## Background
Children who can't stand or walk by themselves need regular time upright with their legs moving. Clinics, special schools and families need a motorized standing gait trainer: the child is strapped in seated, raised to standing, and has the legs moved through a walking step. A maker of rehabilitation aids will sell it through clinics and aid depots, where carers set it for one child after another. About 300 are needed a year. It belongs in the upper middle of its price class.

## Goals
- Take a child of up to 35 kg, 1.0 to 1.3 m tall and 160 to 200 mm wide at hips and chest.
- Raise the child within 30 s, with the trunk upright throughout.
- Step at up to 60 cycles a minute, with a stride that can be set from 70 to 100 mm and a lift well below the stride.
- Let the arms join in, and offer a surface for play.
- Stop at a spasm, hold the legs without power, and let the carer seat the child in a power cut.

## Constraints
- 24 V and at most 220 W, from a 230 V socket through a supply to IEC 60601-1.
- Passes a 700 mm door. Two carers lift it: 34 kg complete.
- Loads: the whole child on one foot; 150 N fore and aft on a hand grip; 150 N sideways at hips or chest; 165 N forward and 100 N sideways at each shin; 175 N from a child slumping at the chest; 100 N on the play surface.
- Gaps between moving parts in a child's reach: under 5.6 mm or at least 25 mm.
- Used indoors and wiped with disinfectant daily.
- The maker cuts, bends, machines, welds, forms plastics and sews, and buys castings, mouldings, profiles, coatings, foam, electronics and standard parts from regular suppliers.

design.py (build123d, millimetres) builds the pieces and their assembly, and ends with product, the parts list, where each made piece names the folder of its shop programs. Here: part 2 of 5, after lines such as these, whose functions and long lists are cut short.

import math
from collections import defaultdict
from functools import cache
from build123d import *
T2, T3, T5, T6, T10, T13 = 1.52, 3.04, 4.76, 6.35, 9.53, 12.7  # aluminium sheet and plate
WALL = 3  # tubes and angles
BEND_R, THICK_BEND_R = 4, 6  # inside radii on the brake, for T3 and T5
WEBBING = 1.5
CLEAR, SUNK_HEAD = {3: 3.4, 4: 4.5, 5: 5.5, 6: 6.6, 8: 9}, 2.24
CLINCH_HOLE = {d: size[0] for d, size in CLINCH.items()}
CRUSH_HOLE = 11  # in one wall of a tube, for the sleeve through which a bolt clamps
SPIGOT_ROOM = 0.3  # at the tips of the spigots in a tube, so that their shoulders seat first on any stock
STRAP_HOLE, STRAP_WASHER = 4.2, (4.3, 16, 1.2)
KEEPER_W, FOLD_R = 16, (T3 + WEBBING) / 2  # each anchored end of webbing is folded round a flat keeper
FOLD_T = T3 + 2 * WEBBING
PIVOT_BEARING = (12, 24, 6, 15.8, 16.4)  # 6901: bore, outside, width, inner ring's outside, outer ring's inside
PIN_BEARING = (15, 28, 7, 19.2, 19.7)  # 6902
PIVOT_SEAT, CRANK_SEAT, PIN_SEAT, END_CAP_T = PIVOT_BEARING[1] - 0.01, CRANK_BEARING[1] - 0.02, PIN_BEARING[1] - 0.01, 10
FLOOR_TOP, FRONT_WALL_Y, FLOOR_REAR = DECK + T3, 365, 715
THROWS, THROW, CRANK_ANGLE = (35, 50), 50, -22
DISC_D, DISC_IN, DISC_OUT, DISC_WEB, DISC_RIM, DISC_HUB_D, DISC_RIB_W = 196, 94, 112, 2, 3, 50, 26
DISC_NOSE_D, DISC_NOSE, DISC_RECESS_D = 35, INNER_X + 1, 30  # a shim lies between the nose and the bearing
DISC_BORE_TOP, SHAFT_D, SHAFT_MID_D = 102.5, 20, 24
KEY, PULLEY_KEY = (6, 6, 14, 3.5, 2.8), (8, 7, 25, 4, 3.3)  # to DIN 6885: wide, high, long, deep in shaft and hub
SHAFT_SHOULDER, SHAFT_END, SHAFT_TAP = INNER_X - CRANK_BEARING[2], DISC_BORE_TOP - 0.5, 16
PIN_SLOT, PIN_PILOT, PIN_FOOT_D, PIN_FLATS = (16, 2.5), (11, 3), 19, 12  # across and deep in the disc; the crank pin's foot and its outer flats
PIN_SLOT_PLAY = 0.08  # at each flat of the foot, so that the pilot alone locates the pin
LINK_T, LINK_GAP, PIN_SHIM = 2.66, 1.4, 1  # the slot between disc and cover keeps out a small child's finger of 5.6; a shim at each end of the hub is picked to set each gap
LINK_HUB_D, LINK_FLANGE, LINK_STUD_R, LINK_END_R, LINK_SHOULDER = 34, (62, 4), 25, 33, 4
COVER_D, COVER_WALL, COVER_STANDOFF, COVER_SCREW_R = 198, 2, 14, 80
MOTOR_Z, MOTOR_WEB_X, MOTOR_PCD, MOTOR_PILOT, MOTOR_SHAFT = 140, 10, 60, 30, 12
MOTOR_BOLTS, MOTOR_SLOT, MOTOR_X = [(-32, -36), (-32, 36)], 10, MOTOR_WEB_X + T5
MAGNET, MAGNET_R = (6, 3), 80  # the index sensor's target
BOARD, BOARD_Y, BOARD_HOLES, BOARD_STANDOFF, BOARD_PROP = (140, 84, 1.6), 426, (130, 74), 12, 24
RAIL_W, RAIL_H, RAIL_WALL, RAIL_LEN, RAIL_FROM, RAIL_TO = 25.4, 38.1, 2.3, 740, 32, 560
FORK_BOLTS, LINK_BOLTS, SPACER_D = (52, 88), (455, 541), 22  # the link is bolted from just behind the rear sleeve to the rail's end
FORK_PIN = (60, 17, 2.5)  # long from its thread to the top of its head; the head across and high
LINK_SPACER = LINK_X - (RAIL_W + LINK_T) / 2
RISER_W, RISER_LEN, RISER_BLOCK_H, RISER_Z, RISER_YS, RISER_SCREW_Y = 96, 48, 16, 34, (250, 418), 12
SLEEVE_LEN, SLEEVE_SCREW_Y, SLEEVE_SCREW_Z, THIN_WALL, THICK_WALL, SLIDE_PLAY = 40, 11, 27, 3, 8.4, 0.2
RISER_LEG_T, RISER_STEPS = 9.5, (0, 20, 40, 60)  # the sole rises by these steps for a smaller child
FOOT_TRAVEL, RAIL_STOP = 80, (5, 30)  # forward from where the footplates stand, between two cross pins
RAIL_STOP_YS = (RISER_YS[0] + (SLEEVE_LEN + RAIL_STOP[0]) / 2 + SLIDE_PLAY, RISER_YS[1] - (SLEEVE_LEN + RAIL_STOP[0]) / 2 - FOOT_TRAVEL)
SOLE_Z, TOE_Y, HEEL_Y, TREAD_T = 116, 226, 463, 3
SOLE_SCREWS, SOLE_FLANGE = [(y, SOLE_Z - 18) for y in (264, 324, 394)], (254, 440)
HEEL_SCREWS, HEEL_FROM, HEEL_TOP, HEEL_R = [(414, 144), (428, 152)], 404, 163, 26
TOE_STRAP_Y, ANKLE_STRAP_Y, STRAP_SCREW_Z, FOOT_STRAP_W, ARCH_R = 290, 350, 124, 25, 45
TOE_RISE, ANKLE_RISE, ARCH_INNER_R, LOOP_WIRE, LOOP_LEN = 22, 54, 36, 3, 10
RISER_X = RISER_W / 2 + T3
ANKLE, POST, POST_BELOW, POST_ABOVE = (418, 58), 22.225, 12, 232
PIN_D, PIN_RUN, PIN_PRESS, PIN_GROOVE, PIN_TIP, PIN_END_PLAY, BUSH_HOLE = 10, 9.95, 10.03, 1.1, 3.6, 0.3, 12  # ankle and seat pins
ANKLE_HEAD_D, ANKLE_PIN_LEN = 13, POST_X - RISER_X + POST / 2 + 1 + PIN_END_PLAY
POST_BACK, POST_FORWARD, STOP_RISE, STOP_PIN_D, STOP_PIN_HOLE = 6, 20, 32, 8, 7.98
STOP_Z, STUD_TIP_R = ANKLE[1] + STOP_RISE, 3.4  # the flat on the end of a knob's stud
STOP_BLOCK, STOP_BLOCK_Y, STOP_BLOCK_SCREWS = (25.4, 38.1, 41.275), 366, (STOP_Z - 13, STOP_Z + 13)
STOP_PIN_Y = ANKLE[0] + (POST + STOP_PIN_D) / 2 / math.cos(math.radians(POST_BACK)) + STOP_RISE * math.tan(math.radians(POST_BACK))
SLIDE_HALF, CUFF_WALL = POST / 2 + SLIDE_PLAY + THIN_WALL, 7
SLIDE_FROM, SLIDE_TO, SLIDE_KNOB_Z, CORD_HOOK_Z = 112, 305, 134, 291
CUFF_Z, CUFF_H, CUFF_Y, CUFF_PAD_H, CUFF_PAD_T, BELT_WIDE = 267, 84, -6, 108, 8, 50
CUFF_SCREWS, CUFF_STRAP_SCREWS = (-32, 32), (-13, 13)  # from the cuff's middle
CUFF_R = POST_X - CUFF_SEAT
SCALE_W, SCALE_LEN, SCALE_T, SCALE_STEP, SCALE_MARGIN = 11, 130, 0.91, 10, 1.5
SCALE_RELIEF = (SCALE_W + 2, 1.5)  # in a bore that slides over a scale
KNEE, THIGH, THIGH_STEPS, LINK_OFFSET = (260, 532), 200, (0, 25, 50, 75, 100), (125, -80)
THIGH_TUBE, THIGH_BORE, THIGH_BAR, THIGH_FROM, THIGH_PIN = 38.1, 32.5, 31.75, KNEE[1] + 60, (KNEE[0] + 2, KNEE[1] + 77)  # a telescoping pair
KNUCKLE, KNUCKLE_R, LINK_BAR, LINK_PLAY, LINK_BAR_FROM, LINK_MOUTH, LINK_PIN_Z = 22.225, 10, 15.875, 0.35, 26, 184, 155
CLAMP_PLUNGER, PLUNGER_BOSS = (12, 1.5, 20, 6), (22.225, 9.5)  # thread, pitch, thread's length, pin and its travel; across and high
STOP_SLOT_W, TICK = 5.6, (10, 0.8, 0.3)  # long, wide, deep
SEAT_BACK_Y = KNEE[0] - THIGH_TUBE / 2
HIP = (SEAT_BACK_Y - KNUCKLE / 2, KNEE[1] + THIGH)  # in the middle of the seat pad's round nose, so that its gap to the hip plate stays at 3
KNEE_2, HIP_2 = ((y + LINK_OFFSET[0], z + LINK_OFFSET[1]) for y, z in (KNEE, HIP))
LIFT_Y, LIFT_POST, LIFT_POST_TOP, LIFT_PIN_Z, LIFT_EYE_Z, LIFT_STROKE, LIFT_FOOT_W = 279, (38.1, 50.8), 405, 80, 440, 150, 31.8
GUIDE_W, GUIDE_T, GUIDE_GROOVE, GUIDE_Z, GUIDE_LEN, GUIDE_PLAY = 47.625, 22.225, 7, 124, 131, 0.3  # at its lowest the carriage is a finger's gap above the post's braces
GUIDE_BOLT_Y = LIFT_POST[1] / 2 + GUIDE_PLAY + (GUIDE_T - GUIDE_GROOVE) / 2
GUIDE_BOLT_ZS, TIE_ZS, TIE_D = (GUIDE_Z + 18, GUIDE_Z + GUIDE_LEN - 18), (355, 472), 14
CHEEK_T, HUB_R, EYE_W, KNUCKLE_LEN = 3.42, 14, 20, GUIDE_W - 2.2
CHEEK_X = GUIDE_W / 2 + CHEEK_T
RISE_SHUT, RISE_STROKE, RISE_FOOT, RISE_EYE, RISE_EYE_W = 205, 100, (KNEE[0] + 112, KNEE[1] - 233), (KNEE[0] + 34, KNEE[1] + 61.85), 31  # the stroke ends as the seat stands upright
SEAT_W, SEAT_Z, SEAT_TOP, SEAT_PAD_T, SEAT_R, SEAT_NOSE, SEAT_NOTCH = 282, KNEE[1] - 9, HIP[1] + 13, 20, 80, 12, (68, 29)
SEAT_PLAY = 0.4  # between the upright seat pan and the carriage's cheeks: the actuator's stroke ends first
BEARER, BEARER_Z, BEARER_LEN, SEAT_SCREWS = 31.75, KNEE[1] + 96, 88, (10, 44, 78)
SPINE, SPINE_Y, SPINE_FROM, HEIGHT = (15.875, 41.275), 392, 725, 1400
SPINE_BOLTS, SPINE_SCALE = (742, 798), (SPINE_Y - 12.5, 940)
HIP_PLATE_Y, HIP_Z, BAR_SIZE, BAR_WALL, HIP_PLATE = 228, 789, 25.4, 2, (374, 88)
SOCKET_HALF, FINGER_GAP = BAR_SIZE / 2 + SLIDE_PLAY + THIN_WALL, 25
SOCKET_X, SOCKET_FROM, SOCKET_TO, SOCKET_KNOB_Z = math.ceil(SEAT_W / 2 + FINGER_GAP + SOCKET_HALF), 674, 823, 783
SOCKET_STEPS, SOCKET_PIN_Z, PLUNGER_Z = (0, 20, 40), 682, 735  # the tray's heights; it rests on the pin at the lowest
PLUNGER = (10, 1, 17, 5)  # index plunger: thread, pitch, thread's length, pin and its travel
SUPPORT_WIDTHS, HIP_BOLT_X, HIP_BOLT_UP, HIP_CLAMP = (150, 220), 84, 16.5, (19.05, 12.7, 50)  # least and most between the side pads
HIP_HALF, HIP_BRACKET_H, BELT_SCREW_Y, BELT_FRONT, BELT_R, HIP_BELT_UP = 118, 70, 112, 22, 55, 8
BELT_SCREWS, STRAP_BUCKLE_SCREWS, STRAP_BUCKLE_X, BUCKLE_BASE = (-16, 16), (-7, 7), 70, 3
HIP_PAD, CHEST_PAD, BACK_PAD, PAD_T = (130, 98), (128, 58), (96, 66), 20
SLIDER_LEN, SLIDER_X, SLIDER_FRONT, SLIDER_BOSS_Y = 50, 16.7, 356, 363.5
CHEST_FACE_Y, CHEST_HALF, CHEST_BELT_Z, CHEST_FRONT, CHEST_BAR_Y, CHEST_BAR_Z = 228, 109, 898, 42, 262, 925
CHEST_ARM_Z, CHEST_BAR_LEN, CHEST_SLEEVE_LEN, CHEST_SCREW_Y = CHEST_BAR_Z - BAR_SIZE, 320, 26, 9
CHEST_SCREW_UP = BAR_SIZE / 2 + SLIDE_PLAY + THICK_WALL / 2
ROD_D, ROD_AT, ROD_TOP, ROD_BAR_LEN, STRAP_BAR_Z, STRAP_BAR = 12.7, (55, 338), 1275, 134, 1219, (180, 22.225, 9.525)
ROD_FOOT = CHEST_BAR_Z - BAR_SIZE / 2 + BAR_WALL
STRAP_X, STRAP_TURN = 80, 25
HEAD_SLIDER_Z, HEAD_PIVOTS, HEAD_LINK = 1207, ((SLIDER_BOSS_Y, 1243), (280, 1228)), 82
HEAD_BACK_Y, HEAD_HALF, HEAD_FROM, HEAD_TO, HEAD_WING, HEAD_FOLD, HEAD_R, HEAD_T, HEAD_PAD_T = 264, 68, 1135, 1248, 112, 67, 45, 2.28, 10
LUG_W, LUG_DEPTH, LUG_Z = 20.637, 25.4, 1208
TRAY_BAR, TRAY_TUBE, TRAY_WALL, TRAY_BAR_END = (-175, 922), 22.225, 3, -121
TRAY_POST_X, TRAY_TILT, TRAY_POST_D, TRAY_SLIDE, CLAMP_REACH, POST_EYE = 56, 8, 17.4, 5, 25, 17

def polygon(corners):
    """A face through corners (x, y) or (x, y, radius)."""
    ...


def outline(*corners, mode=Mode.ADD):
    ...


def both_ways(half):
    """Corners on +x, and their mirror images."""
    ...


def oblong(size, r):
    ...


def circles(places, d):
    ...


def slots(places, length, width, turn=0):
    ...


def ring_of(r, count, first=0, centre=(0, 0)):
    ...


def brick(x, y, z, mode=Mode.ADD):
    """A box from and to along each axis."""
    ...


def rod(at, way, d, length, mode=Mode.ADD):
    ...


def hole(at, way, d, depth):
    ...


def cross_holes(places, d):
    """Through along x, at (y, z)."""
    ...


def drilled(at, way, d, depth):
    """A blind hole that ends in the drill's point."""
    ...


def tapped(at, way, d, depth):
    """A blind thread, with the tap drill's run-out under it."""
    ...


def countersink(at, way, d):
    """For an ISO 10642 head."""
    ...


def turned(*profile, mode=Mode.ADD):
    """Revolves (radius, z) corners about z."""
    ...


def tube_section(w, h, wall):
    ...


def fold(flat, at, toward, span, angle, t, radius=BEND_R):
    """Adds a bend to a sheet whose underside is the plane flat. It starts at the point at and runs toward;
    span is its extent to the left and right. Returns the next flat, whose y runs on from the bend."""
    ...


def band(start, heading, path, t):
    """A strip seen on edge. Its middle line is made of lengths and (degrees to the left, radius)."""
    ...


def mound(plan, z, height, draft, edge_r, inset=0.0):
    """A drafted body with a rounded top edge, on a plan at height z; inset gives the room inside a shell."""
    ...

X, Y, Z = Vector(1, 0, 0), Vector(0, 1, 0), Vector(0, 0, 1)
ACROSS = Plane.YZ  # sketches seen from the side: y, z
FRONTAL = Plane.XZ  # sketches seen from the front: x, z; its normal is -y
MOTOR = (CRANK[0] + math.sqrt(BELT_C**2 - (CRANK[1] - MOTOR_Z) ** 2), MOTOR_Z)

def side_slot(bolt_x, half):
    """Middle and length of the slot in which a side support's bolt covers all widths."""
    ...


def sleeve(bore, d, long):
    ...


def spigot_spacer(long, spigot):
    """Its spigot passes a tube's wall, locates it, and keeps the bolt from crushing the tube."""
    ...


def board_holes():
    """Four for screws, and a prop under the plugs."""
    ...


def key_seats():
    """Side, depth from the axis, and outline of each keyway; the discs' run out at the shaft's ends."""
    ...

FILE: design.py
def make_crank_shaft():
    r, mid, seats = SHAFT_D / 2, SHAFT_MID_D / 2 - 0.01, key_seats()
    with BuildPart() as shaft:
        turned((0, -SHAFT_END), (r - 0.5, -SHAFT_END), (r, 0.5 - SHAFT_END), (r, -SHAFT_SHOULDER), (mid - 0.4, -SHAFT_SHOULDER), (mid, 0.4 - SHAFT_SHOULDER),
               (mid, SHAFT_SHOULDER - 0.4), (mid - 0.4, SHAFT_SHOULDER), (r, SHAFT_SHOULDER), (r, SHAFT_END - 0.5), (r - 0.5, SHAFT_END), (0, SHAFT_END))
        for s in (-1, 1):
            tapped((0, 0, s * SHAFT_END), Z * -s, 8, SHAFT_TAP)
        for side, floor, seat in seats:
            extrude(Plane((side * floor, 0, 0), x_dir=Z, z_dir=X * side) * seat, amount=PULLEY_KEY[1], mode=Mode.SUBTRACT)
    return shaft.part


def disc_pocket():
    with BuildSketch() as pocket:
        Circle(DISC_D / 2 - DISC_RIM)
        Circle(DISC_HUB_D / 2, mode=Mode.SUBTRACT)
        with Locations((DISC_D / 4, 0)):
            Rectangle(DISC_D / 2, DISC_RIB_W, mode=Mode.SUBTRACT)
        fillet([v for v in pocket.vertices() if abs(abs(v.Y) - DISC_RIB_W / 2) < 0.01], 7)
    return pocket.sketch


def disc_blank():
    """z is the distance from the machine's middle, and the crank points along x."""
    r, nose, bore, recess = DISC_D / 2, DISC_NOSE_D / 2, SHAFT_D / 2 + 0.01, DISC_RECESS_D / 2
    with BuildPart() as disc:
        turned((bore + 0.4, DISC_NOSE), (nose, DISC_NOSE), (nose, DISC_IN), (r - 0.5, DISC_IN), (r, DISC_IN + 0.5), (r, DISC_OUT, 1.5),
               (recess, DISC_OUT), (recess, DISC_BORE_TOP), (bore, DISC_BORE_TOP), (bore, DISC_NOSE + 0.4))
    return disc.part


PIN_FLOOR, HUB_FROM, HUB_LEN = DISC_OUT - PIN_SLOT[1], DISC_OUT + LINK_GAP, 2 * PIN_BEARING[2] + LINK_SHOULDER
PIN_SHOULDER, CARRIER_X, COVER_RIM = HUB_FROM - PIN_SHIM, HUB_FROM + HUB_LEN + PIN_SHIM, HUB_FROM + LINK_T + LINK_GAP
COVER_DEEP, PIN_FLATS_FROM, PIN_END = CARRIER_X + COVER_STANDOFF - COVER_RIM, CARRIER_X - PIN_SHIM, CARRIER_X + T6 - 1


def pin_slot():
    """Holds the flats of the crank pin's foot at every throw."""
    return Pos(THROWS[-1] / 2 + 7, 0) * oblong((THROWS[-1] + 14, PIN_SLOT[0] + 2 * PIN_SLOT_PLAY), 5)


def make_crank_disc():  # plain toward the housing; its pocket, slot and pin seats open under the cover
    with BuildPart() as disc:
        add(disc_blank())
        extrude(Pos(0, 0, DISC_IN + DISC_WEB) * disc_pocket(), amount=DISC_OUT - DISC_IN - DISC_WEB, dir=Z, mode=Mode.SUBTRACT)
        extrude(Pos(0, 0, PIN_FLOOR) * pin_slot(), amount=PIN_SLOT[1], dir=Z, mode=Mode.SUBTRACT)
        for throw in THROWS:
            hole((throw, 0, PIN_FLOOR), -Z, *PIN_PILOT)
            hole((throw, 0, PIN_FLOOR), -Z, 8, PIN_FLOOR - DISC_IN)
        drilled((MAGNET_R, 0, DISC_IN), Z, MAGNET[0] + 0.1, MAGNET[1] + 0.1)
        brick((0, SHAFT_D / 2 + KEY[4]), (-KEY[0] / 2, KEY[0] / 2), (DISC_NOSE, DISC_BORE_TOP), Mode.SUBTRACT)
    return disc.part


def crank_pin_blank():
    r, pilot, foot, low = PIN_BEARING[0] / 2 - 0.005, PIN_PILOT[0] / 2 - 0.015, PIN_FOOT_D / 2, PIN_FLOOR - PIN_PILOT[1] + 0.4
    with BuildPart() as pin:
        turned((4.1, low), (pilot - 0.3, low), (pilot, low + 0.3), (pilot, PIN_FLOOR), (foot, PIN_FLOOR), (foot, PIN_SHOULDER), (r, PIN_SHOULDER), (r, PIN_END - 0.4), (r - 0.4, PIN_END), (4.1, PIN_END))
    return pin.part


def make_crank_pin():  # its pilot takes the foot's load; its flats key it to the disc, and the cover to it
    with BuildPart() as pin:
        add(crank_pin_blank())
        for s in (-1, 1):
            brick((-PIN_FOOT_D, PIN_FOOT_D), (s * PIN_SLOT[0] / 2, s * PIN_FOOT_D), (PIN_FLOOR, PIN_SHOULDER), Mode.SUBTRACT)
            brick((s * PIN_FLATS / 2, s * PIN_FOOT_D), (-PIN_FOOT_D, PIN_FOOT_D), (PIN_FLATS_FROM, PIN_END), Mode.SUBTRACT)
    return pin.part


def make_pin_spacer():  # between the inner rings
    return sleeve(PIN_BEARING[0] + 0.1, PIN_FOOT_D, LINK_SHOULDER)


COVER_SCREWS, SPOKE_W, SPOKE_EYE, CARRIER_BAR_W = ring_of(COVER_SCREW_R, 6, 45), 10, 15, 30


def make_cover_carrier():  # spokes, and a bar with a keyed hole for each throw
    with BuildPart() as carrier:
        with BuildSketch():
            with PolarLocations(COVER_SCREW_R / 2, 6, 45):
                SlotCenterToCenter(COVER_SCREW_R, SPOKE_W)
            with Locations(*COVER_SCREWS):
                Circle(SPOKE_EYE / 2)
            with Locations((THROWS[-1] / 2, 0)):
                SlotCenterToCenter(THROWS[-1], CARRIER_BAR_W)
            circles(COVER_SCREWS, 7.1)
            with BuildSketch(mode=Mode.PRIVATE) as keyed:
                Circle(PIN_BEARING[0] / 2 + 0.1)
                Rectangle(PIN_FLATS + 0.2, CARRIER_BAR_W, mode=Mode.INTERSECT)
            with Locations(*[(throw, 0) for throw in THROWS]):
                add(keyed.sketch, mode=Mode.SUBTRACT)
        extrude(amount=T6)
    return carrier.part


def cover_body(inset=0.0, sunk=0.0):
    r, high = COVER_D / 2 - inset, COVER_DEEP + COVER_WALL - inset
    slope = math.tan(math.radians(4))
    with BuildPart() as body:
        turned((0, -sunk), (r + sunk * slope, -sunk), (r - high * slope, high, 7 - inset), (0, high))
    return body.part


def make_disc_cover():
    with BuildPart() as cover:
        add(cover_body())
        add(cover_body(COVER_WALL), mode=Mode.SUBTRACT)
        for x, y in COVER_SCREWS:
            hole((x, y, COVER_DEEP), Z, CLEAR[4], COVER_WALL)
    return cover.part


def make_motor_bracket():  # its slots tension the belt
    knee, flat = T5 + THICK_BEND_R, Plane.XY.offset(FLOOR_TOP)
    edge = MOTOR_X - knee
    with BuildPart() as bracket:
        with BuildSketch(flat):
            outline((edge, MOTOR[0] - 52), (edge, MOTOR[0] + 52), (-44, MOTOR[0] + 52, 5), (-44, MOTOR[0] - 52, 5))
            slots([(x, MOTOR[0] + y) for x, y in MOTOR_BOLTS], MOTOR_SLOT + CLEAR[6], CLEAR[6], 90)
        extrude(amount=T5)
        with BuildSketch(fold(flat, (edge, MOTOR[0]), (1, 0), (-52, 52), 90, T5, THICK_BEND_R)):
            centre = MOTOR_Z - FLOOR_TOP - knee
            outline(*both_ways([(52, 0), (52, 15, 10), (38, centre + 38, 16)]))
            circles([(0, centre)], MOTOR_PILOT + 0.3)
            circles(ring_of(MOTOR_PCD / 2, 4, 45, (0, centre)), CLEAR[6])
        extrude(amount=T5)
    return bracket.part


def make_control_board():
    with BuildPart() as board:
        with BuildSketch():
            Rectangle(*BOARD[:2])
            circles([(x, y - BOARD_Y) for x, y in board_holes()], 3.2)
        extrude(amount=BOARD[2])
    return board.part


# ================================================================ rails and feet
def make_rail():
    with BuildPart() as rail:
        with BuildSketch(FRONTAL.offset(-RAIL_FROM)):
            tube_section(RAIL_W, RAIL_H, RAIL_WALL)
        extrude(amount=RAIL_FROM - RAIL_TO)
        cross_holes([(y, 0) for y in FORK_BOLTS], CRUSH_HOLE)
        for y in LINK_BOLTS:
            hole((RAIL_W / 2, y, 0), -X, CRUSH_HOLE, RAIL_WALL)
            hole((-RAIL_W / 2, y, 0), X, 6.2, RAIL_WALL)
        cross_holes([(y, 0) for y in RAIL_STOP_YS], RAIL_STOP[0])
    return rail.part


def make_fork_spacer():
    return spigot_spacer(T13, (RAIL_W - SPIGOT_ROOM) / 2)


def make_link_spacer():
    return spigot_spacer(LINK_SPACER, RAIL_W - RAIL_WALL - SPIGOT_ROOM)


def make_fork_plate():
    with BuildPart() as plate:
        with BuildSketch(ACROSS):
            outline((-17, -17, 17), (FORK_BOLTS[1] + 14, -17, 5), (FORK_BOLTS[1] + 14, 17, 5), (-17, 17, 17))
            circles([(0, 0)], 12.2)
            circles([(y, 0) for y in FORK_BOLTS], 6.3)
        extrude(amount=T5 / 2, both=True)
    return plate.part


def make_inner_fork_plate():  # its heads lie flush on -x, so that it passes the column's cover at a finger's gap
    with BuildPart() as plate:
        add(make_fork_plate())
        for y in FORK_BOLTS:
            countersink((-T5 / 2, y, 0), X, 6)
        hole((-T5 / 2, 0, 0), X, FORK_PIN[1] + 0.4, FORK_PIN[2])
    return plate.part


def make_fork_pin():  # M10 at its foot, and a socket for a 6 mm key in its thin head
    (long, head, high), r = FORK_PIN, PIVOT_BEARING[0] / 2 - 0.01
    with BuildPart() as pin:
        turned((0, -16), (4.4, -16), (5, -15.4), (5, 0), (r, 0), (r, long - high), (head / 2, long - high), (head / 2, long - 0.3), (head / 2 - 0.3, long), (0, long))
        hexagon(6, long, -6, Mode.SUBTRACT)
    return pin.part


LINK_STUDS = ring_of(LINK_STUD_R, 4, 45)


def make_rail_link():  # thin steel, flat as cut: it runs between crank disc and disc cover
    first, last, r = LINK_BOLTS[0] - 14, RAIL_LEN + LINK_END_R, LINK_END_R
    with BuildPart() as link:
        with BuildSketch(ACROSS):
            outline((first, -17, 6), (last, -r - 2, r - 3), (last, r + 2, r - 3), (first, 17, 6))
            circles([(RAIL_LEN, 0)], LINK_HUB_D + 0.2)
            circles([(RAIL_LEN + y, z) for y, z in LINK_STUDS], 5)
            circles([(y, 0) for y in LINK_BOLTS], 6.3)
        extrude(amount=LINK_T / 2, both=True)
    return link.part


def link_hub_blank():
    """z runs outward from the link's inner face."""
    r, rim, top, seat, deep = LINK_HUB_D / 2, LINK_FLANGE[0] / 2, LINK_T + LINK_FLANGE[1], PIN_SEAT / 2, PIN_BEARING[2]
    bore = PIN_BEARING[1] / 2 - 2
    with BuildPart() as hub:
        turned((seat + 0.4, 0), (r - 0.4, 0), (r, 0.4), (r, LINK_T), (rim - 0.4, LINK_T), (rim, LINK_T + 0.4), (rim, top - 0.4), (rim - 0.4, top), (r, top), (r, HUB_LEN - 0.4), (r - 0.4, HUB_LEN),
               (seat + 0.4, HUB_LEN), (seat, HUB_LEN - 0.4), (seat, HUB_LEN - deep), (bore, HUB_LEN - deep), (bore, deep), (seat, deep), (seat, 0.4))
    return hub.part


def make_link_hub():  # two 6902 against a shoulder; its turned flange holds the rail link square, on studs whose heads lie flush
    with BuildPart() as hub:
        add(link_hub_blank())
        for x, y in LINK_STUDS:
            hole((x, y, LINK_T), Z, CLEAR[5], LINK_FLANGE[1])
    return hub.part


def make_rail_sleeve():  # extruded; its thick wall lies on +x
    w, h = RAIL_W / 2 + SLIDE_PLAY, RAIL_H / 2 + SLIDE_PLAY
    with BuildPart() as part:
        with BuildSketch(FRONTAL):
            outline((-w - THIN_WALL, -h - THIN_WALL, 2), (w + THICK_WALL, -h - THIN_WALL, 2), (w + THICK_WALL, RISER_Z, 1), (-w - THIN_WALL, RISER_Z, 1))
            RectangleRounded(2 * w, 2 * h, 0.5, mode=Mode.SUBTRACT)
            with Locations((0, h)):
                RectangleRounded(SCALE_RELIEF[0], 2 * SCALE_RELIEF[1], 0.5, mode=Mode.SUBTRACT)
        extrude(amount=SLEEVE_LEN / 2, both=True)
        hole((w, 0, 0), X, 8, THICK_WALL)
        for s in (-1, 1):
            tapped((-w - THIN_WALL, s * SLEEVE_SCREW_Y, SLEEVE_SCREW_Z), X, 6, 16)
    return part.part


LEG_X, RISER_SCREW_Z = RAIL_W / 2 + SLIDE_PLAY + THIN_WALL, RISER_Z + RISER_BLOCK_H / 2


def make_riser_block():  # extruded in one with its leg on -x, which is screwed to its sleeve at one of four heights
    half, top, face, foot = RISER_W / 2, RISER_Z + RISER_BLOCK_H, -LEG_X - RISER_LEG_T, SLEEVE_SCREW_Z - RISER_STEPS[-1] - 8
    with BuildPart() as block:
        with BuildSketch(FRONTAL):
            outline((half, top, 0.5), (-half, top, 0.5), (-half, RISER_Z, 0.5), (face, RISER_Z, 1), (face, foot, 2), (-LEG_X, foot, 2), (-LEG_X, RISER_Z, 0.5), (half, RISER_Z, 0.5))
        extrude(amount=RISER_LEN / 2, both=True)
        cross_holes([(k * SLEEVE_SCREW_Y, SLEEVE_SCREW_Z - step) for k in (-1, 1) for step in RISER_STEPS], 6.2)
        for s in (-1, 1):
            for x, y, d in ((8, 0, 6), (30, 16, 5), (30, -16, 5)):  # other places for a footplate
                hole((s * x, y, top), -Z, CLEAR[d], RISER_BLOCK_H)
            for y in (-RISER_SCREW_Y, RISER_SCREW_Y):
                tapped((s * half, y, RISER_SCREW_Z), X * -s, 5, 11)
    return block.part


RISER_SCREWS = [(y + k * RISER_SCREW_Y, RISER_SCREW_Z) for y in RISER_YS for k in (-1, 1)]
STRAP_SCREWS, POST_PLATE_SCREWS = [(y, STRAP_SCREW_Z) for y in (TOE_STRAP_Y, ANKLE_STRAP_Y)], [*RISER_SCREWS[2:], SOLE_SCREWS[-1]]


def make_riser_side():
    with BuildPart() as side:
        with BuildSketch(ACROSS):
            outline((222, RISER_Z, 4), (442, RISER_Z, 4), (442, HEEL_TOP, 6), (403, HEEL_TOP - 3, 14), (388, 135, 16), (248, 134, 14))
            outline((278, 58, 6), (390, 58, 6), (384, 87, 6), (282, 87, 6), mode=Mode.SUBTRACT)
            slots([(381, 126)], 28, 4)
            circles(RISER_SCREWS + SOLE_SCREWS + HEEL_SCREWS, CLEAR[5])
            circles(STRAP_SCREWS, CLINCH_HOLE[4])
            circles([ANKLE], ANKLE_HEAD_D + 0.6)
        extrude(amount=T3 / 2, both=True)
    return side.part


def make_footplate():
    knee, flat = T3 + BEND_R, Plane.XY.offset(SOLE_Z - T3)
    edge, (first, last) = RISER_W / 2 - knee, SOLE_FLANGE
    with BuildPart() as plate:
        with BuildSketch(flat):
            outline(*both_ways([(RISER_W / 2 - 0.5, TOE_Y, 20), (RISER_W / 2 - 0.5, first - 4, 1), (edge - 4, first - 4), (edge - 4, first), (edge, first),
                                (edge, last), (edge - 4, last), (edge - 4, HEEL_Y - 3, 16)]))
        extrude(amount=T3)
        for s in (-1, 1):
            span = sorted((-s * first, -s * last))
            with BuildSketch(fold(flat, (s * edge, 0), (s, 0), span, -90, T3)):
                outline((span[0], 0), (span[1], 0), (span[1], 20, 4), (span[0], 20, 4))
                circles([(-s * y, SOLE_Z - knee - z) for y, z in SOLE_SCREWS], CLINCH_HOLE[5])
            extrude(amount=T3)
    return plate.part


def make_tread():
    with BuildPart() as tread:
        with BuildSketch(Plane.XY.offset(SOLE_Z)):
            outline(*both_ways([(RISER_W / 2 - 2, TOE_Y + 1.5, 19), (RISER_W / 2 - 2, HEEL_FROM - 20, 30), (RISER_W / 2 - 11, HEEL_Y - 5, 17)]))
        extrude(amount=TREAD_T)
    return tread.part


def make_heel_cup():
    half = RISER_W / 2 - T3 / 2
    leg = HEEL_Y - HEEL_FROM - HEEL_R
    with BuildPart() as cup:
        with BuildSketch(Plane.XY.offset(SOLE_Z + TREAD_T + 1)):
            band((half, HEEL_FROM), 90, [leg, (90, HEEL_R), 2 * (half - HEEL_R), (90, HEEL_R), leg], T3)
        extrude(amount=HEEL_TOP - SOLE_Z - TREAD_T - 1)
        cross_holes(HEEL_SCREWS, CLINCH_HOLE[5])
    return cup.part


ARCH_X = RISER_X + WEBBING / 2
ARCH_FLAT, ARCH_FOOT = 2 * ARCH_X - ARCH_R - ARCH_INNER_R, STRAP_SCREW_Z - KEEPER_W / 2
HEM = KEEPER_W + 4  # the end that is folded back


def keeper(long, holes, d):
    with BuildPart() as bar:
        with BuildSketch():
            RectangleRounded(long, KEEPER_W, 2)
            circles([(x, 0) for x in holes], d)
        extrude(amount=T3)
    return bar.part


def make_strap_keeper():
    return keeper(FOOT_STRAP_W, [0], CLEAR[4])


def foot_strap(rise, *tail):
    """Anchored on the outer side, it runs over the foot, through the loop and back, where hook tape closes it; its end hangs free."""
    down = rise + ARCH_R - ARCH_INNER_R - HEM - LOOP_LEN
    over = [rise, (90, ARCH_R), ARCH_FLAT, (90, ARCH_INNER_R), down, (-180, FOLD_R), down, (-90, ARCH_INNER_R + 2 * FOLD_R), ARCH_FLAT]
    with BuildPart() as strap:
        with BuildSketch(FRONTAL):
            band((ARCH_X + 2 * FOLD_R, ARCH_FOOT + HEM), -90, [HEM, (-180, FOLD_R), *over, *tail], WEBBING)
        extrude(amount=FOOT_STRAP_W / 2, both=True)
        hole((0, 0, STRAP_SCREW_Z), X, STRAP_HOLE, RISER_X + FOLD_T)
    return strap.part


def make_toe_strap():
    return foot_strap(TOE_RISE, (-55, 70), 115)


def make_ankle_strap():
    return foot_strap(ANKLE_RISE, (-22, 150), 150)


def make_loop_tab():  # folded round the loop's lower bar, which its keeper shuts in
    with BuildPart() as tab:
        with BuildSketch(FRONTAL):
            band((ARCH_X, ARCH_FOOT), 90, [HEM, (-180, FOLD_R), HEM], WEBBING)
        extrude(amount=FOOT_STRAP_W / 2, both=True)
        cross_holes([(0, STRAP_SCREW_Z)], STRAP_HOLE)
    return tab.part


def make_post_plate():
    with BuildPart() as plate:
        with BuildSketch(ACROSS):
            outline((346, 68, 4), (388, 68, 8), (396, RISER_Z + 1, 4), (440, RISER_Z + 1, 4), (450, 84, 20), (448, 102, 8), (386, 110, 20), (346, 110, 4))
            circles([ANKLE], PIN_D)
            circles(POST_PLATE_SCREWS, CLEAR[5])
            circles([(STOP_BLOCK_Y, z) for z in STOP_BLOCK_SCREWS], 5)
            circles([(STOP_PIN_Y, STOP_Z)], STOP_PIN_HOLE)
        extrude(amount=T13 / 2, both=True)
        for s in (-1, 1):  # the post swings over these heads; sunk from both faces, so that one piece serves both sides
            for y, z in POST_PLATE_SCREWS:
                countersink((s * T13 / 2, y, z), X * -s, 5)
    return plate.part


def clip_end(r, z):
    """Corners of a pin's end from z on, with the groove for a DIN 6799 clip."""
    return [(r, z), (4, z), (4, z + PIN_GROOVE), (r, z + PIN_GROOVE), (r, z + PIN_TIP - 0.6), (r - 0.6, z + PIN_TIP), (0, z + PIN_TIP)]

def ankle_pin(stock):
    """Pressed into the post plate up to its head; stock is left for grinding."""
    r, seat, head = (PIN_RUN + stock) / 2, (PIN_PRESS + stock) / 2, ANKLE_HEAD_D / 2
    with BuildPart() as pin:
        turned((0, -2.8), (head - 0.3, -2.8), (head, -2.5), (head, 0), (seat, 0), (seat, T13 - 1), (r, T13 - 0.5), *clip_end(r, ANKLE_PIN_LEN))
    return pin.part


def make_ankle_pin():
    return ankle_pin(0)


def make_stop_block():  # about its stop screw
    with BuildPart() as block:
        Box(*STOP_BLOCK)
        hole((0, -STOP_BLOCK[1] / 2, 0), Y, 8, STOP_BLOCK[1])
        cross_holes([(0, z - STOP_Z) for z in STOP_BLOCK_SCREWS], CLEAR[5])
    return block.part


def make_calf_post():  # about its pivot
    with BuildPart() as post:
        with BuildSketch(Plane.XY.offset(-POST_BELOW)):
            tube_section(POST, POST, WALL)
        extrude(amount=POST_BELOW + POST_ABOVE)
        cross_holes([(0, 0)], BUSH_HOLE)
    return post.part


def slide_profile(bar, low, high, far_wall=THIN_WALL, play=SLIDE_PLAY):
    """An extrusion that slides on a square bar; its thick wall lies on +x."""
    room = bar / 2 + play
    with BuildSketch(Plane.XY.offset(low)) as section:
        half = room + THIN_WALL
        outline((-room - far_wall, -half, 1), (room + THICK_WALL, -half, 2), (room + THICK_WALL, half, 2), (-room - far_wall, half, 1))
        RectangleRounded(2 * room, 2 * room, 0.5, mode=Mode.SUBTRACT)
    extrude(section.sketch, amount=high - low)
    return room


def make_cuff_slide():  # the cuff's screws end in its wall, so that it goes 50 lower on the post and 70 higher
    with BuildPart() as slide:
        room = slide_profile(POST, SLIDE_FROM, SLIDE_TO, CUFF_WALL)
        hole((room, 0, SLIDE_KNOB_Z), X, 8, THICK_WALL)
        hole((room, 0, CORD_HOOK_Z), X, 5, THICK_WALL)
        for z in CUFF_SCREWS + CUFF_STRAP_SCREWS:
            hole((-room, 0, CUFF_Z + z), -X, 5, CUFF_WALL)
    return slide.part


def scale_ticks():
    """Height and length of each tick."""
    return [(z, 8 if k % 2 == 0 else 4.5) for k, z in enumerate(range(5, SCALE_LEN, SCALE_STEP))]


def make_scale_strip():
    with BuildPart() as strip:
        with BuildSketch():
            outline((0, 0, 1), (SCALE_W, 0, 1), (SCALE_W, SCALE_LEN, 1), (0, SCALE_LEN, 1))
        extrude(amount=SCALE_T)
        for z, long in scale_ticks():
            brick((SCALE_MARGIN, SCALE_MARGIN + long), (z - 0.1, z + 0.1), (SCALE_T - 0.3, SCALE_T), Mode.SUBTRACT)
    return strip.part


CUFF_LEG = 26  # the flat that lies on the slide


def cuff_band(outside, t, high, wrap, tail):
    """About the shin's middle, with the flat on +x and the opening to the rear."""
    with BuildSketch() as section:
        band((outside - t / 2, CUFF_LEG), -90, [CUFF_LEG + 6, (-wrap, outside - t / 2), tail], t)
    extrude(section.sketch, amount=high / 2, both=True)


def make_cuff_shell():  # aluminium: it holds the knee of a child who sags
    with BuildPart() as shell:
        cuff_band(CUFF_R, T3, CUFF_H, 213, 3)
        for z in CUFF_SCREWS + CUFF_STRAP_SCREWS:
            hole((CUFF_R, -CUFF_Y, z), -X, CLEAR[5], T3)
    return shell.part


def make_cuff_pad():  # it gives over the strap's end
    with BuildPart() as pad:
        cuff_band(CUFF_R - T3, CUFF_PAD_T, CUFF_PAD_H, 215, 12)
        for z in CUFF_SCREWS + CUFF_STRAP_SCREWS:
            hole((CUFF_R - T3, -CUFF_Y, z), -X, 11, CUFF_PAD_T)
    return pad.part


def make_cuff_strap():
    """Screwed inside the shell, it runs round the back of the calf and closes on hook tape across the shell's front."""
    inside, r, corner = CUFF_R - T3 - WEBBING / 2, CUFF_R + WEBBING / 2, 28
    with BuildPart() as strap:
        with BuildSketch():
            band((inside, -6), 90, [r - corner, (90, corner), inside - corner, (196, r), 172], WEBBING)
        extrude(amount=BELT_WIDE / 2, both=True)
        fillet(strap.edges().filter_by(lambda edge: abs(edge.length - WEBBING) < 0.01).sort_by(Axis.X)[-2:], 20)
        for z in CUFF_STRAP_SCREWS:
            hole((CUFF_R - T3, -CUFF_Y, z), -X, CLEAR[5], WEBBING)
    return strap.part


# ================================================================ seat lift and parallelogram
GUIDE_BOLTS = [(LIFT_Y + k * GUIDE_BOLT_Y, z) for k in (-1, 1) for z in GUIDE_BOLT_ZS]
LIFT_EYE, CHEEK_TIES = (LIFT_Y, LIFT_EYE_Z), [(LIFT_Y - GUIDE_BOLT_Y, z) for z in TIE_ZS]


def make_guide_block():  # about its bolts; the groove faces +y
    back = (GUIDE_T - GUIDE_GROOVE) / 2
    with BuildPart() as block:
        brick((-GUIDE_W / 2, GUIDE_W / 2), (-back, GUIDE_T - back), (GUIDE_Z, GUIDE_Z + GUIDE_LEN))
        brick((-LIFT_POST[0] / 2 - GUIDE_PLAY, LIFT_POST[0] / 2 + GUIDE_PLAY), (back, GUIDE_T), (GUIDE_Z, GUIDE_Z + GUIDE_LEN), Mode.SUBTRACT)
        cross_holes([(0, z) for z in GUIDE_BOLT_ZS], 6.2)
    return block.part


def make_carriage_cheek():  # behind the knee it is cut square and deep, so that the rise lever stays a finger's gap from its edge; in front it keeps so near the seat pan that no finger gets between
    front, rear, (y, z) = LIFT_Y - GUIDE_BOLT_Y - 8, LIFT_Y + GUIDE_BOLT_Y + 8, KNEE
    with BuildPart() as cheek:
        with BuildSketch(ACROSS):
            outline((front, GUIDE_Z, 6), (rear, GUIDE_Z, 6), (rear, RISE_FOOT[1] - 20, 16), (RISE_FOOT[0] + HUB_R, RISE_FOOT[1] - HUB_R, HUB_R), (KNEE_2[0] + HUB_R + 1, KNEE_2[1] + HUB_R + 1, HUB_R),
                    (y + HUB_R, LIFT_EYE_Z + 14, 20), (y + HUB_R, z + HUB_R, 13), (SEAT_BACK_Y + SEAT_PLAY, z + HUB_R, 13), (SEAT_BACK_Y + SEAT_PLAY, z - 36, 20), (front, TIE_ZS[1] + 10, 20))
            with Locations((LIFT_Y, GUIDE_Z + GUIDE_LEN / 2)):
                RectangleRounded(36, GUIDE_LEN - 40, 14, mode=Mode.SUBTRACT)
            circles([KNEE, KNEE_2, RISE_FOOT, LIFT_EYE], PIN_D)
            circles(GUIDE_BOLTS + CHEEK_TIES, 6.3)
        extrude(amount=CHEEK_T / 2, both=True)
    return cheek.part


def make_cheek_tie():
    return sleeve(6.2, TIE_D, GUIDE_W)


def square_tube(size, wall, low, high, y=0):
    with BuildSketch(Plane((0, y, low))) as section:
        tube_section(size, size, wall)
    extrude(section.sketch, amount=high - low)


THIGH_TOP = HIP[1] + KNUCKLE / 2
THIGH_BAR_TOP = THIGH_TOP + 4


def telescope_steps(bar, pin, mouth, steps):
    """On +x, for each step, a hole for the plunger and a tick that shows at the tube's mouth; on -x the slot in which a screw stops both ends of the travel."""
    y, z = pin
    for step in steps:
        hole((0, y, z + step), X, CLAMP_PLUNGER[3] + 0.2, bar)
    with BuildSketch(ACROSS.offset(bar / 2)) as ticks:
        with Locations(*[(y, mouth + step) for step in steps]):
            SlotOverall(*TICK[:2])
    extrude(ticks.sketch, amount=-TICK[2], mode=Mode.SUBTRACT)
    with BuildSketch(ACROSS) as slot:
        with Locations((y, z + steps[-1] / 2)):
            SlotCenterToCenter(abs(steps[-1]), STOP_SLOT_W, rotation=90)
    extrude(slot.sketch, amount=-bar, mode=Mode.SUBTRACT)


def make_thigh_bar():  # turns at the knee
    with BuildPart() as bar:
        square_tube(THIGH_BAR, WALL, KNEE[1] - 16, THIGH_BAR_TOP, KNEE[0])
        cross_holes([KNEE], BUSH_HOLE)
        telescope_steps(THIGH_BAR, THIGH_PIN, THIGH_FROM, THIGH_STEPS)
    return bar.part


def make_rise_lever():  # welded on each side of the thigh bar; its lug leaves the bar square, and far enough from the knee to make no scissors with the cheek
    (y, z), (eye_y, eye_z), r, half = KNEE, RISE_EYE, 12.5, 11
    under = z + HUB_R + FINGER_GAP + 1
    with BuildPart() as lever:
        with BuildSketch(ACROSS):
            outline((y - half, z - half, 10), (y + half, z - half, 10), (y + half, under, 4), (eye_y + r, under, 20), (eye_y + r, eye_z + r, 12), (eye_y - r, eye_z + r, 12),
                    (eye_y - r, THIGH_FROM - 3, 3), (y - half, THIGH_FROM - 10, 4))
            circles([KNEE], BUSH_HOLE)
            circles([RISE_EYE], PIN_D)
        extrude(amount=T6 / 2, both=True)
    return lever.part


def make_thigh_tube():  # carries the seat; its bore is broached to size when all is welded on
    with BuildPart() as tube:
        square_tube(THIGH_TUBE, (THIGH_TUBE - THIGH_BORE) / 2, THIGH_FROM, THIGH_TOP, KNEE[0])
        hole((0, *THIGH_PIN), X, CLAMP_PLUNGER[0] + 0.5, THIGH_TUBE)
        hole((0, *THIGH_PIN), -X, 5, THIGH_TUBE)
    return tube.part


def make_plunger_boss():  # welded on the thigh tube
    with BuildPart() as boss:
        rod((0, 0, 0), Z, *PLUNGER_BOSS)
        hole((0, 0, 0), Z, CLAMP_PLUNGER[0], PLUNGER_BOSS[1])
    return boss.part


def make_knuckle():  # about its pin, and welded by its flat on +z; takes two bushes
    half = KNUCKLE / 2
    with BuildPart() as knuckle:
        with BuildSketch(ACROSS):
            outline(*both_ways([(half, -half, KNUCKLE_R), (half, half)]))
            circles([(0, 0)], BUSH_HOLE)
        extrude(amount=KNUCKLE_LEN / 2, both=True)
    return knuckle.part


LINK_LEN = math.dist(KNEE, HIP)
LINK_STEPS = [LINK_LEN - math.dist(KNEE, (HIP[0], HIP[1] + step)) for step in THIGH_STEPS]  # down the link bar
LINK_ROOM = LINK_BAR / 2 + LINK_PLAY


def make_link_tube():  # with the link bar it keeps the back upright; z runs from its lower pin
    with BuildPart() as tube:
        slide_profile(LINK_BAR, KNUCKLE / 2, LINK_MOUTH, play=LINK_PLAY)
        hole((LINK_ROOM, 0, LINK_PIN_Z), X, CLAMP_PLUNGER[0], THICK_WALL)
        hole((-LINK_ROOM, 0, LINK_PIN_Z), -X, 5, THIN_WALL)
    return tube.part


def make_link_bar():  # is set to as many ticks as the thigh bar shows, with the seat down: the hip pads then rest on it, and hold the back
    with BuildPart() as bar:
        square_tube(LINK_BAR, WALL, LINK_BAR_FROM, LINK_LEN - KNUCKLE / 2)
        telescope_steps(LINK_BAR, (0, LINK_PIN_Z), LINK_MOUTH, LINK_STEPS)
    return bar.part


PIN_HALF, LEVER_PIN_HALF = CHEEK_X + PIN_END_PLAY, THIGH_BAR / 2 + T6 + PIN_END_PLAY


def headed_pin(half, stock):
    """stock: what is left on its shank for grinding."""
    r = (PIN_RUN + stock) / 2
    with BuildPart() as pin:
        turned((0, -half - 3), (7.3, -half - 3), (7.8, -half - 2.5), (7.8, -half), (r, -half), *clip_end(r, half))
    return pin.part


def make_link_pin():
    return headed_pin(PIN_HALF, 0)


def make_lever_pin():
    return headed_pin(LEVER_PIN_HALF, 0)


def make_eye_spacer():
    return sleeve(PIN_D + 0.2, 15.6, (GUIDE_W - EYE_W) / 2 - 0.2)


BEARER_STUD = 20


def make_seat_bearer():  # angle, corner on z, welded to the thigh tube
    with BuildPart() as bearer:
        with BuildSketch():
            outline((0, 0), (BEARER, 0), (BEARER, WALL), (WALL, WALL), (WALL, BEARER), (0, BEARER))
        extrude(amount=BEARER_LEN)
        for z in SEAT_SCREWS:
            hole((BEARER_STUD, 0, z), Y, CLEAR[5], WALL)
    return bearer.part


SEAT_STUDS = [(s * (THIGH_TUBE / 2 + BEARER_STUD), BEARER_Z + z) for z in SEAT_SCREWS for s in (-1, 1)]


def seat_plan(inset=0):
    return polygon(both_ways([(SEAT_W / 2 - inset, SEAT_Z + inset, SEAT_R - inset), (SEAT_W / 2 - inset, SEAT_TOP - inset, 20 - inset)]))


def seat_notch():
    """For the hip's hinge."""
    return Pos(0, SEAT_TOP) * oblong((SEAT_NOTCH[0], 2 * SEAT_NOTCH[1]), 6)


def make_seat_pan():
    with BuildPart() as pan:
        with BuildSketch(FRONTAL.offset(-SEAT_BACK_Y)):
            add(seat_plan())
            add(seat_notch(), mode=Mode.SUBTRACT)
            circles(SEAT_STUDS, 5)
        extrude(amount=T3)
    return pan.part


def pad(plan, thick, edge_r):
    """Moulded integral-skin foam, with its flat back on z = 0."""
    with BuildPart() as foam:
        add(mound(plan, 0, thick, 3, edge_r))
    return foam.part


def make_seat_pad():
    with BuildPart() as foam:
        add(mound(seat_plan(1), 0, SEAT_PAD_T, 3, SEAT_NOSE))
        extrude(seat_notch(), amount=SEAT_PAD_T, dir=Z, taper=-3, mode=Mode.SUBTRACT)
    return foam.part


def make_hip_pad():
    return pad(oblong(HIP_PAD, 34), PAD_T, 10)


def make_chest_pad():
    return pad(oblong(CHEST_PAD, 24), PAD_T, 10)


def make_back_pad():
    return pad(oblong(BACK_PAD, 20), PAD_T, 10)


# ================================================================ back column and body supports
def make_hip_cheek():  # it arches over the thigh tube's end
    low, high, rear, (y, z) = HIP_Z - BAR_SIZE / 2, HIP_Z + BAR_SIZE / 2, SPINE_Y + SPINE[1] / 2, HIP
    front, slot = HIP_PLATE_Y + 1, HIP_PLATE_Y + BAR_SIZE + 0.1
    with BuildPart() as cheek:
        with BuildSketch(ACROSS):
            outline((y - SEAT_NOSE, z + SEAT_NOSE, 10), (y - SEAT_NOSE, z - SEAT_NOSE, 11.5), (y + 6, z - SEAT_NOSE, 11.5), (y + 48, 768, 30), (HIP_2[0] - HUB_R, 768, 36),
                    (HIP_2[0] - HUB_R, HIP_2[1] - HUB_R, 13), (HIP_2[0] + 10, HIP_2[1] - HUB_R, 13), (rear, SPINE_FROM, 20), (rear, 814, 6), (front, 814, 2),
                    (front, high + 0.1), (slot, high + 0.1), (slot, low - 0.1), (front, low - 0.1), (front, z + SEAT_NOSE))
            circles([HIP, HIP_2], PIN_D)
            circles([(SPINE_Y, z) for z in SPINE_BOLTS], 6.3)
        extrude(amount=CHEEK_T / 2, both=True)
    return cheek.part


def cross_bar(long, wall, y, z):
    with BuildSketch(Plane((0, y, z), x_dir=Y, z_dir=X)) as section:
        tube_section(BAR_SIZE, BAR_SIZE, wall)
    extrude(section.sketch, amount=long / 2, both=True)


def make_hip_bar():
    with BuildPart() as bar:
        cross_bar(2 * (SOCKET_X - SOCKET_HALF), WALL, HIP_PLATE_Y + BAR_SIZE / 2, HIP_Z)
    return bar.part


def make_hip_clamp():  # lies behind the hip bar and takes the two screws of a hip bracket
    with BuildPart() as clamp:
        Box(*HIP_CLAMP)
        for k in (-1, 1):
            hole((0, -HIP_CLAMP[1] / 2, k * HIP_BOLT_UP), Y, 6, HIP_CLAMP[1])
    return clamp.part


def make_hip_socket():  # the left one takes the tray's leg, the right one is spare
    with BuildPart() as socket:
        room = slide_profile(BAR_SIZE, SOCKET_FROM, SOCKET_TO)
        hole((room, 0, SOCKET_KNOB_Z), X, 8, THICK_WALL)
        hole((room, 0, PLUNGER_Z), X, PLUNGER[0], THICK_WALL)
        hole((0, -SOCKET_HALF, SOCKET_PIN_Z), Y, RAIL_STOP[0], 2 * SOCKET_HALF)
    return socket.part


def make_hip_plate():
    with BuildPart() as plate:
        with BuildSketch(FRONTAL.offset(-HIP_PLATE_Y)):
            w, low, high = HIP_PLATE[0] / 2, HIP_Z - HIP_PLATE[1] / 2, HIP_Z + HIP_PLATE[1] / 2
            outline(*both_ways([(w, low + 2, 5), (w, high - 7, 4), (w - 13, high - 7, 3), (w - 18, high, 3)]))
            x, long = side_slot(HIP_BOLT_X, HIP_HALF)
            slots([(s * x, HIP_Z + k * HIP_BOLT_UP) for s in (-1, 1) for k in (-1, 1)], long, CLEAR[6])
            slots([(s * 139, HIP_Z + 8) for s in (-1, 1)], 32, 6, 90)
        extrude(amount=T3)
    return plate.part


def make_hip_bracket():  # z from its middle
    knee, half, flat = T5 + THICK_BEND_R, HIP_BRACKET_H / 2, FRONTAL.offset(T3 - HIP_PLATE_Y)
    with BuildPart() as bracket:
        with BuildSketch(flat):
            outline((HIP_HALF - knee, -half), (HIP_HALF - knee, half), (HIP_BOLT_X - 12, half, 6), (HIP_BOLT_X - 12, -half, 6))
            circles([(HIP_BOLT_X, k * HIP_BOLT_UP) for k in (-1, 1)], CLEAR[6])
        extrude(amount=T5)
        with BuildSketch(fold(flat, (HIP_HALF - knee, 0), (1, 0), (-half, half), 90, T5, THICK_BEND_R)):
            start = HIP_PLATE_Y - T3 - knee
            outline(*both_ways([(half, 0), (half, start - 92, 20)]))
            circles([(k * HIP_BELT_UP + z, start - BELT_SCREW_Y) for k in (-1, 1) for z in BELT_SCREWS], CLINCH_HOLE[5])  # a pair for each side
        extrude(amount=T5)
    return bracket.part


def make_belt_keeper():
    return keeper(BELT_WIDE, BELT_SCREWS, CLEAR[5])


def trunk_belt(half, front, end, *tail):
    """Folded round its keeper on the left, it runs across the front and through the cam buckle on the right, to y = end."""
    x, turn, corner = half + WEBBING / 2, BELT_SCREW_Y + KEEPER_W / 2, front + BELT_R
    with BuildSketch() as run:
        band((x + 2 * FOLD_R, turn - HEM), 90, [HEM, (180, FOLD_R), turn - corner, (-90, BELT_R), 2 * (x - BELT_R) + BUCKLE_BASE, (-90, BELT_R), end - corner, *tail], WEBBING)
    extrude(run.sketch, amount=BELT_WIDE / 2, both=True)
    for z in BELT_SCREWS:
        hole((half, BELT_SCREW_Y, z), X, 5.2, FOLD_T)


HIP_TAIL_Y, HIP_TAIL_R = BELT_SCREW_Y + 34, 10  # where the belt's upper edge begins to roll over
HIP_TAIL = [BELT_WIDE + 2, (-45, 30), 18, (45, 70), 50, (12, 200)]  # ends above the cuff slides, which pass under it at the rear of each step


def make_hip_belt():  # one plain length, which pulls right out of its buckle; behind that, its free end rolls over and hangs
    lead = 2 * math.pi * HIP_TAIL_R
    roll = Plane((-HIP_HALF - BUCKLE_BASE - WEBBING / 2 - HIP_TAIL_R, HIP_TAIL_Y, BELT_WIDE / 2), x_dir=X, z_dir=Y - Z)
    down, wide = roll.from_local_coords((-HIP_TAIL_R, 0, lead / 2)), BELT_WIDE * math.sqrt(2)
    with BuildPart() as belt:
        trunk_belt(HIP_HALF, BELT_FRONT, HIP_TAIL_Y + BELT_WIDE)
        with BuildSketch(FRONTAL.offset(-down.Y)):
            band((down.X, down.Z), -90, HIP_TAIL, WEBBING)
        extrude(amount=-BELT_WIDE)
        split(bisect_by=Plane(roll.origin, z_dir=-Y - Z))
        edge = Face.make_surface_from_curves(*(Edge.make_helix(lead, lead / 2, HIP_TAIL_R + k * WEBBING, lefthand=True) for k in (-1, 1)))
        add(roll * (Pos(Z=-1) * make_ring(2 * HIP_TAIL_R - WEBBING, 2 * HIP_TAIL_R + WEBBING, wide + lead) & Solid.extrude(edge, Z * wide)))
    return belt.part


def make_chest_belt():
    with BuildPart() as belt:
        trunk_belt(CHEST_HALF, CHEST_FRONT, BELT_SCREW_Y + 52, (81, 30), 88)
    return belt.part


def make_back_column():
    with BuildPart() as column:
        with BuildSketch(Plane((0, SPINE_Y, SPINE_FROM))):
            tube_section(*SPINE, WALL)
        extrude(amount=HEIGHT - 2 - SPINE_FROM)
        cross_holes([(SPINE_Y, z) for z in SPINE_BOLTS], CRUSH_HOLE)
    return column.part


def make_column_packer():
    return spigot_spacer((GUIDE_W - SPINE[0]) / 2, (SPINE[0] - SPIGOT_ROOM) / 2)


def slider():
    """One extrusion for the chest and head sliders, with its knob on -x."""
    with BuildSketch() as section:
        outline(*both_ways([(SLIDER_X, SLIDER_FRONT, 3), (SLIDER_X, SPINE_Y + SPINE[1] / 2 + 5, 3)]))
        with Locations((0, SPINE_Y)):
            RectangleRounded(SPINE[0] + 2 * SLIDE_PLAY, SPINE[1] + 2 * SLIDE_PLAY, 0.5, mode=Mode.SUBTRACT)
        with Locations((-SPINE[0] / 2 - SLIDE_PLAY, SPINE_SCALE[0])):
            RectangleRounded(2 * SCALE_RELIEF[1], SCALE_RELIEF[0], 0.5, mode=Mode.SUBTRACT)
    extrude(section.sketch, amount=SLIDER_LEN)
    hole((0, SPINE_Y, SLIDER_LEN / 2), -X, 8, SLIDER_X)


def make_chest_slider():
    with BuildPart() as part:
        slider()
    return part.part


def make_head_slider():
    with BuildPart() as part:
        slider()
        cross_holes([(SLIDER_BOSS_Y, HEAD_PIVOTS[0][1] - HEAD_SLIDER_Z)], 6.2)
    return part.part


def make_chest_arm():  # welded to the chest slider; with its two cross bars it carries a child who slumps into pads and belt
    with BuildPart() as arm:
        with BuildSketch(FRONTAL.offset(-SLIDER_FRONT)):
            with Locations((0, CHEST_ARM_Z)):
                tube_section(BAR_SIZE, BAR_SIZE, WALL)
        extrude(amount=SLIDER_FRONT - CHEST_FACE_Y - T3)
        hole((0, CHEST_BAR_Y, CHEST_ARM_Z - BAR_SIZE / 2), Z, 3.2, WALL)  # vent for welding
    return arm.part


STRAP_BUCKLE_XS = [s * STRAP_BUCKLE_X + x for s in (-1, 1) for x in STRAP_BUCKLE_SCREWS]


def make_chest_bar():
    with BuildPart() as bar:
        cross_bar(CHEST_BAR_LEN, BAR_WALL, CHEST_BAR_Y, CHEST_BAR_Z)
        for x in STRAP_BUCKLE_XS:
            hole((x, CHEST_BAR_Y, CHEST_BAR_Z - BAR_SIZE / 2), Z, CLEAR[5], BAR_SIZE)
    return bar.part


def make_rod_bar():  # the shoulder rods pass its upper wall and are screwed to the lower one
    with BuildPart() as bar:
        cross_bar(ROD_BAR_LEN, BAR_WALL, ROD_AT[1], CHEST_BAR_Z)
        for s in (-1, 1):
            hole((s * ROD_AT[0], ROD_AT[1], CHEST_BAR_Z + BAR_SIZE / 2), -Z, 12.8, BAR_WALL)
            hole((s * ROD_AT[0], ROD_AT[1], ROD_FOOT), -Z, CLEAR[6], BAR_WALL)
    return bar.part


def make_chest_plate():  # behind the back pad
    with BuildPart() as plate:
        with BuildSketch(FRONTAL.offset(-CHEST_FACE_Y - T3)):
            with Locations((0, CHEST_BELT_Z)):
                RectangleRounded(*BACK_PAD, 20)
        extrude(amount=T3)
    return plate.part


def make_chest_sleeve():  # from its inner end; slides on the chest bar, with its knob on +x
    with BuildPart() as part:
        room = slide_profile(BAR_SIZE, 0, CHEST_SLEEVE_LEN)
        hole((room, 0, CHEST_SLEEVE_LEN / 2), X, 6, THICK_WALL)
        for k in (-1, 1):
            tapped((CHEST_SCREW_UP, k * CHEST_SCREW_Y, 0), Z, 5, 13)
    return part.part


def make_chest_side():  # its square hole bears on the chest bar
    y, tip, low, high, top = CHEST_BAR_Y, CHEST_FRONT + BELT_R, CHEST_BELT_Z - 26, CHEST_BELT_Z + 26, CHEST_BAR_Z + CHEST_SCREW_UP + 7
    with BuildPart() as side:
        with BuildSketch(ACROSS):
            outline((tip, low, 14), (y - 24, low, 30), (y + 20, CHEST_BAR_Z - 22, 10), (y + 20, top, 4), (y - 22, top, 6), (y - 42, high, 20), (tip, high, 14))
            with Locations((y, CHEST_BAR_Z)):
                RectangleRounded(BAR_SIZE + 2 * SLIDE_PLAY, BAR_SIZE + 2 * SLIDE_PLAY, 0.5, mode=Mode.SUBTRACT)
            circles([(y + k * CHEST_SCREW_Y, CHEST_BAR_Z + CHEST_SCREW_UP) for k in (-1, 1)], CLEAR[5])
            circles([(BELT_SCREW_Y, CHEST_BELT_Z + z) for z in BELT_SCREWS], CLINCH_HOLE[5])
        extrude(amount=T5 / 2, both=True)
    return side.part


def make_shoulder_rod():
    with BuildPart() as part:
        rod((0, 0, 0), Z, ROD_D, ROD_TOP - ROD_FOOT)
        tapped((0, 0, 0), Z, 6, 16)
    return part.part


def make_strap_bar():
    long, wide, thick = STRAP_BAR
    with BuildPart() as bar:
        brick((-long / 2, long / 2), (-wide / 2, wide / 2), (0, thick))
        for s in (-1, 1):
            hole((s * ROD_AT[0], 0, 0), Z, 12.8, thick)
            hole((s * ROD_AT[0], -wide / 2, thick / 2), Y, 5, wide / 2)
            hole((s * STRAP_X, 0, 0), Z, 4, thick)
    return bar.part


SHOULDER_DROP, SHOULDER_PAD_LEN, SHOULDER_PAD_T, SHOULDER_LEAN, SHOULDER_BEND = 150, 200, 5, 9, (16, 8)


def make_shoulder_strap():
    """Hangs loose from its keeper under the strap bar, toward +x. In use it goes over the shoulder and under the arm, into its cam buckle on the chest bar."""
    (out, r), hanging = SHOULDER_BEND, [SHOULDER_DROP + SHOULDER_PAD_LEN + 110, (-2 * SHOULDER_LEAN, 400), 290]
    with BuildPart() as strap:
        with BuildSketch(FRONTAL):
            band((HEM - KEEPER_W / 2, WEBBING / 2 - FOLD_T), 180, [HEM, (-180, FOLD_R), KEEPER_W / 2 + out, (SHOULDER_LEAN - 90, r), *hanging], WEBBING)
        extrude(amount=FOOT_STRAP_W / 2, both=True)
        hole((0, 0, 0), -Z, STRAP_HOLE, FOLD_T)
    return strap.part


def make_shoulder_pad():  # padded spacer knit
    with BuildPart() as part:
        with BuildSketch():
            outline(*both_ways([(9, 0, 4), (22, -60, 150), (22, -SHOULDER_PAD_LEN, 14)]))
        extrude(amount=SHOULDER_PAD_T)
    return part.part


def make_head_link():
    with BuildPart() as link:
        with BuildSketch(ACROSS):
            with Locations((HEAD_LINK / 2, 0)):
                SlotCenterToCenter(HEAD_LINK, 20)
            circles([(0, 0), (HEAD_LINK, 0)], 6.3)
        extrude(amount=T6 / 2, both=True)
    return link.part


def make_head_spacer():
    return sleeve(6.2, 15.6, LUG_W)


LUG_SCREWS = (LUG_Z - 28, LUG_Z)


def make_head_lug():
    with BuildPart() as lug:
        brick((-LUG_W / 2, LUG_W / 2), (HEAD_BACK_Y, HEAD_BACK_Y + LUG_DEPTH), (LUG_SCREWS[0] - 10, HEAD_PIVOTS[1][1] + 10))
        cross_holes([HEAD_PIVOTS[1]], 6.2)
        for z in LUG_SCREWS:
            tapped((0, HEAD_BACK_Y, z), Y, 5, 12)
    return lug.part


def head_rest(back_y, t, radius, grow):
    """The back and two wings; grow is how far the outline stands beyond the shell's."""
    flat, low, high = FRONTAL.offset(-back_y), HEAD_FROM - grow, HEAD_TO + grow
    with BuildSketch(flat) as back:
        outline(*both_ways([(HEAD_HALF, low), (HEAD_HALF, high)]))
        circles([(0, z) for z in LUG_SCREWS], 11 if grow else CLEAR[5])
    extrude(back.sketch, amount=t)
    for s in (-1, 1):
        with BuildSketch(fold(flat, (s * HEAD_HALF, 0), (s, 0), sorted((-s * low, -s * high)), HEAD_FOLD, t, radius)) as wing:
            outline((-s * low, 0), (-s * (low + 36), 26, 40), (-s * (low + 60), HEAD_WING + grow, 24), (-s * high, HEAD_WING + grow, 20), (-s * high, 0))
        extrude(wing.sketch, amount=t)


def make_head_shell():
    with BuildPart() as shell:
        head_rest(HEAD_BACK_Y, HEAD_T, HEAD_R, 0)
    return shell.part


def make_head_pad():
    with BuildPart() as part:
        head_rest(HEAD_BACK_Y - HEAD_T, HEAD_PAD_T, HEAD_R - HEAD_PAD_T, 3)
    return part.part


# ================================================================ tray
TRAY_FRAME = Pos(0, *TRAY_BAR) * Rot(X=-TRAY_TILT)  # of the clamps, about the bar
TRAY_UP = Z.rotate(Axis.X, -TRAY_TILT)
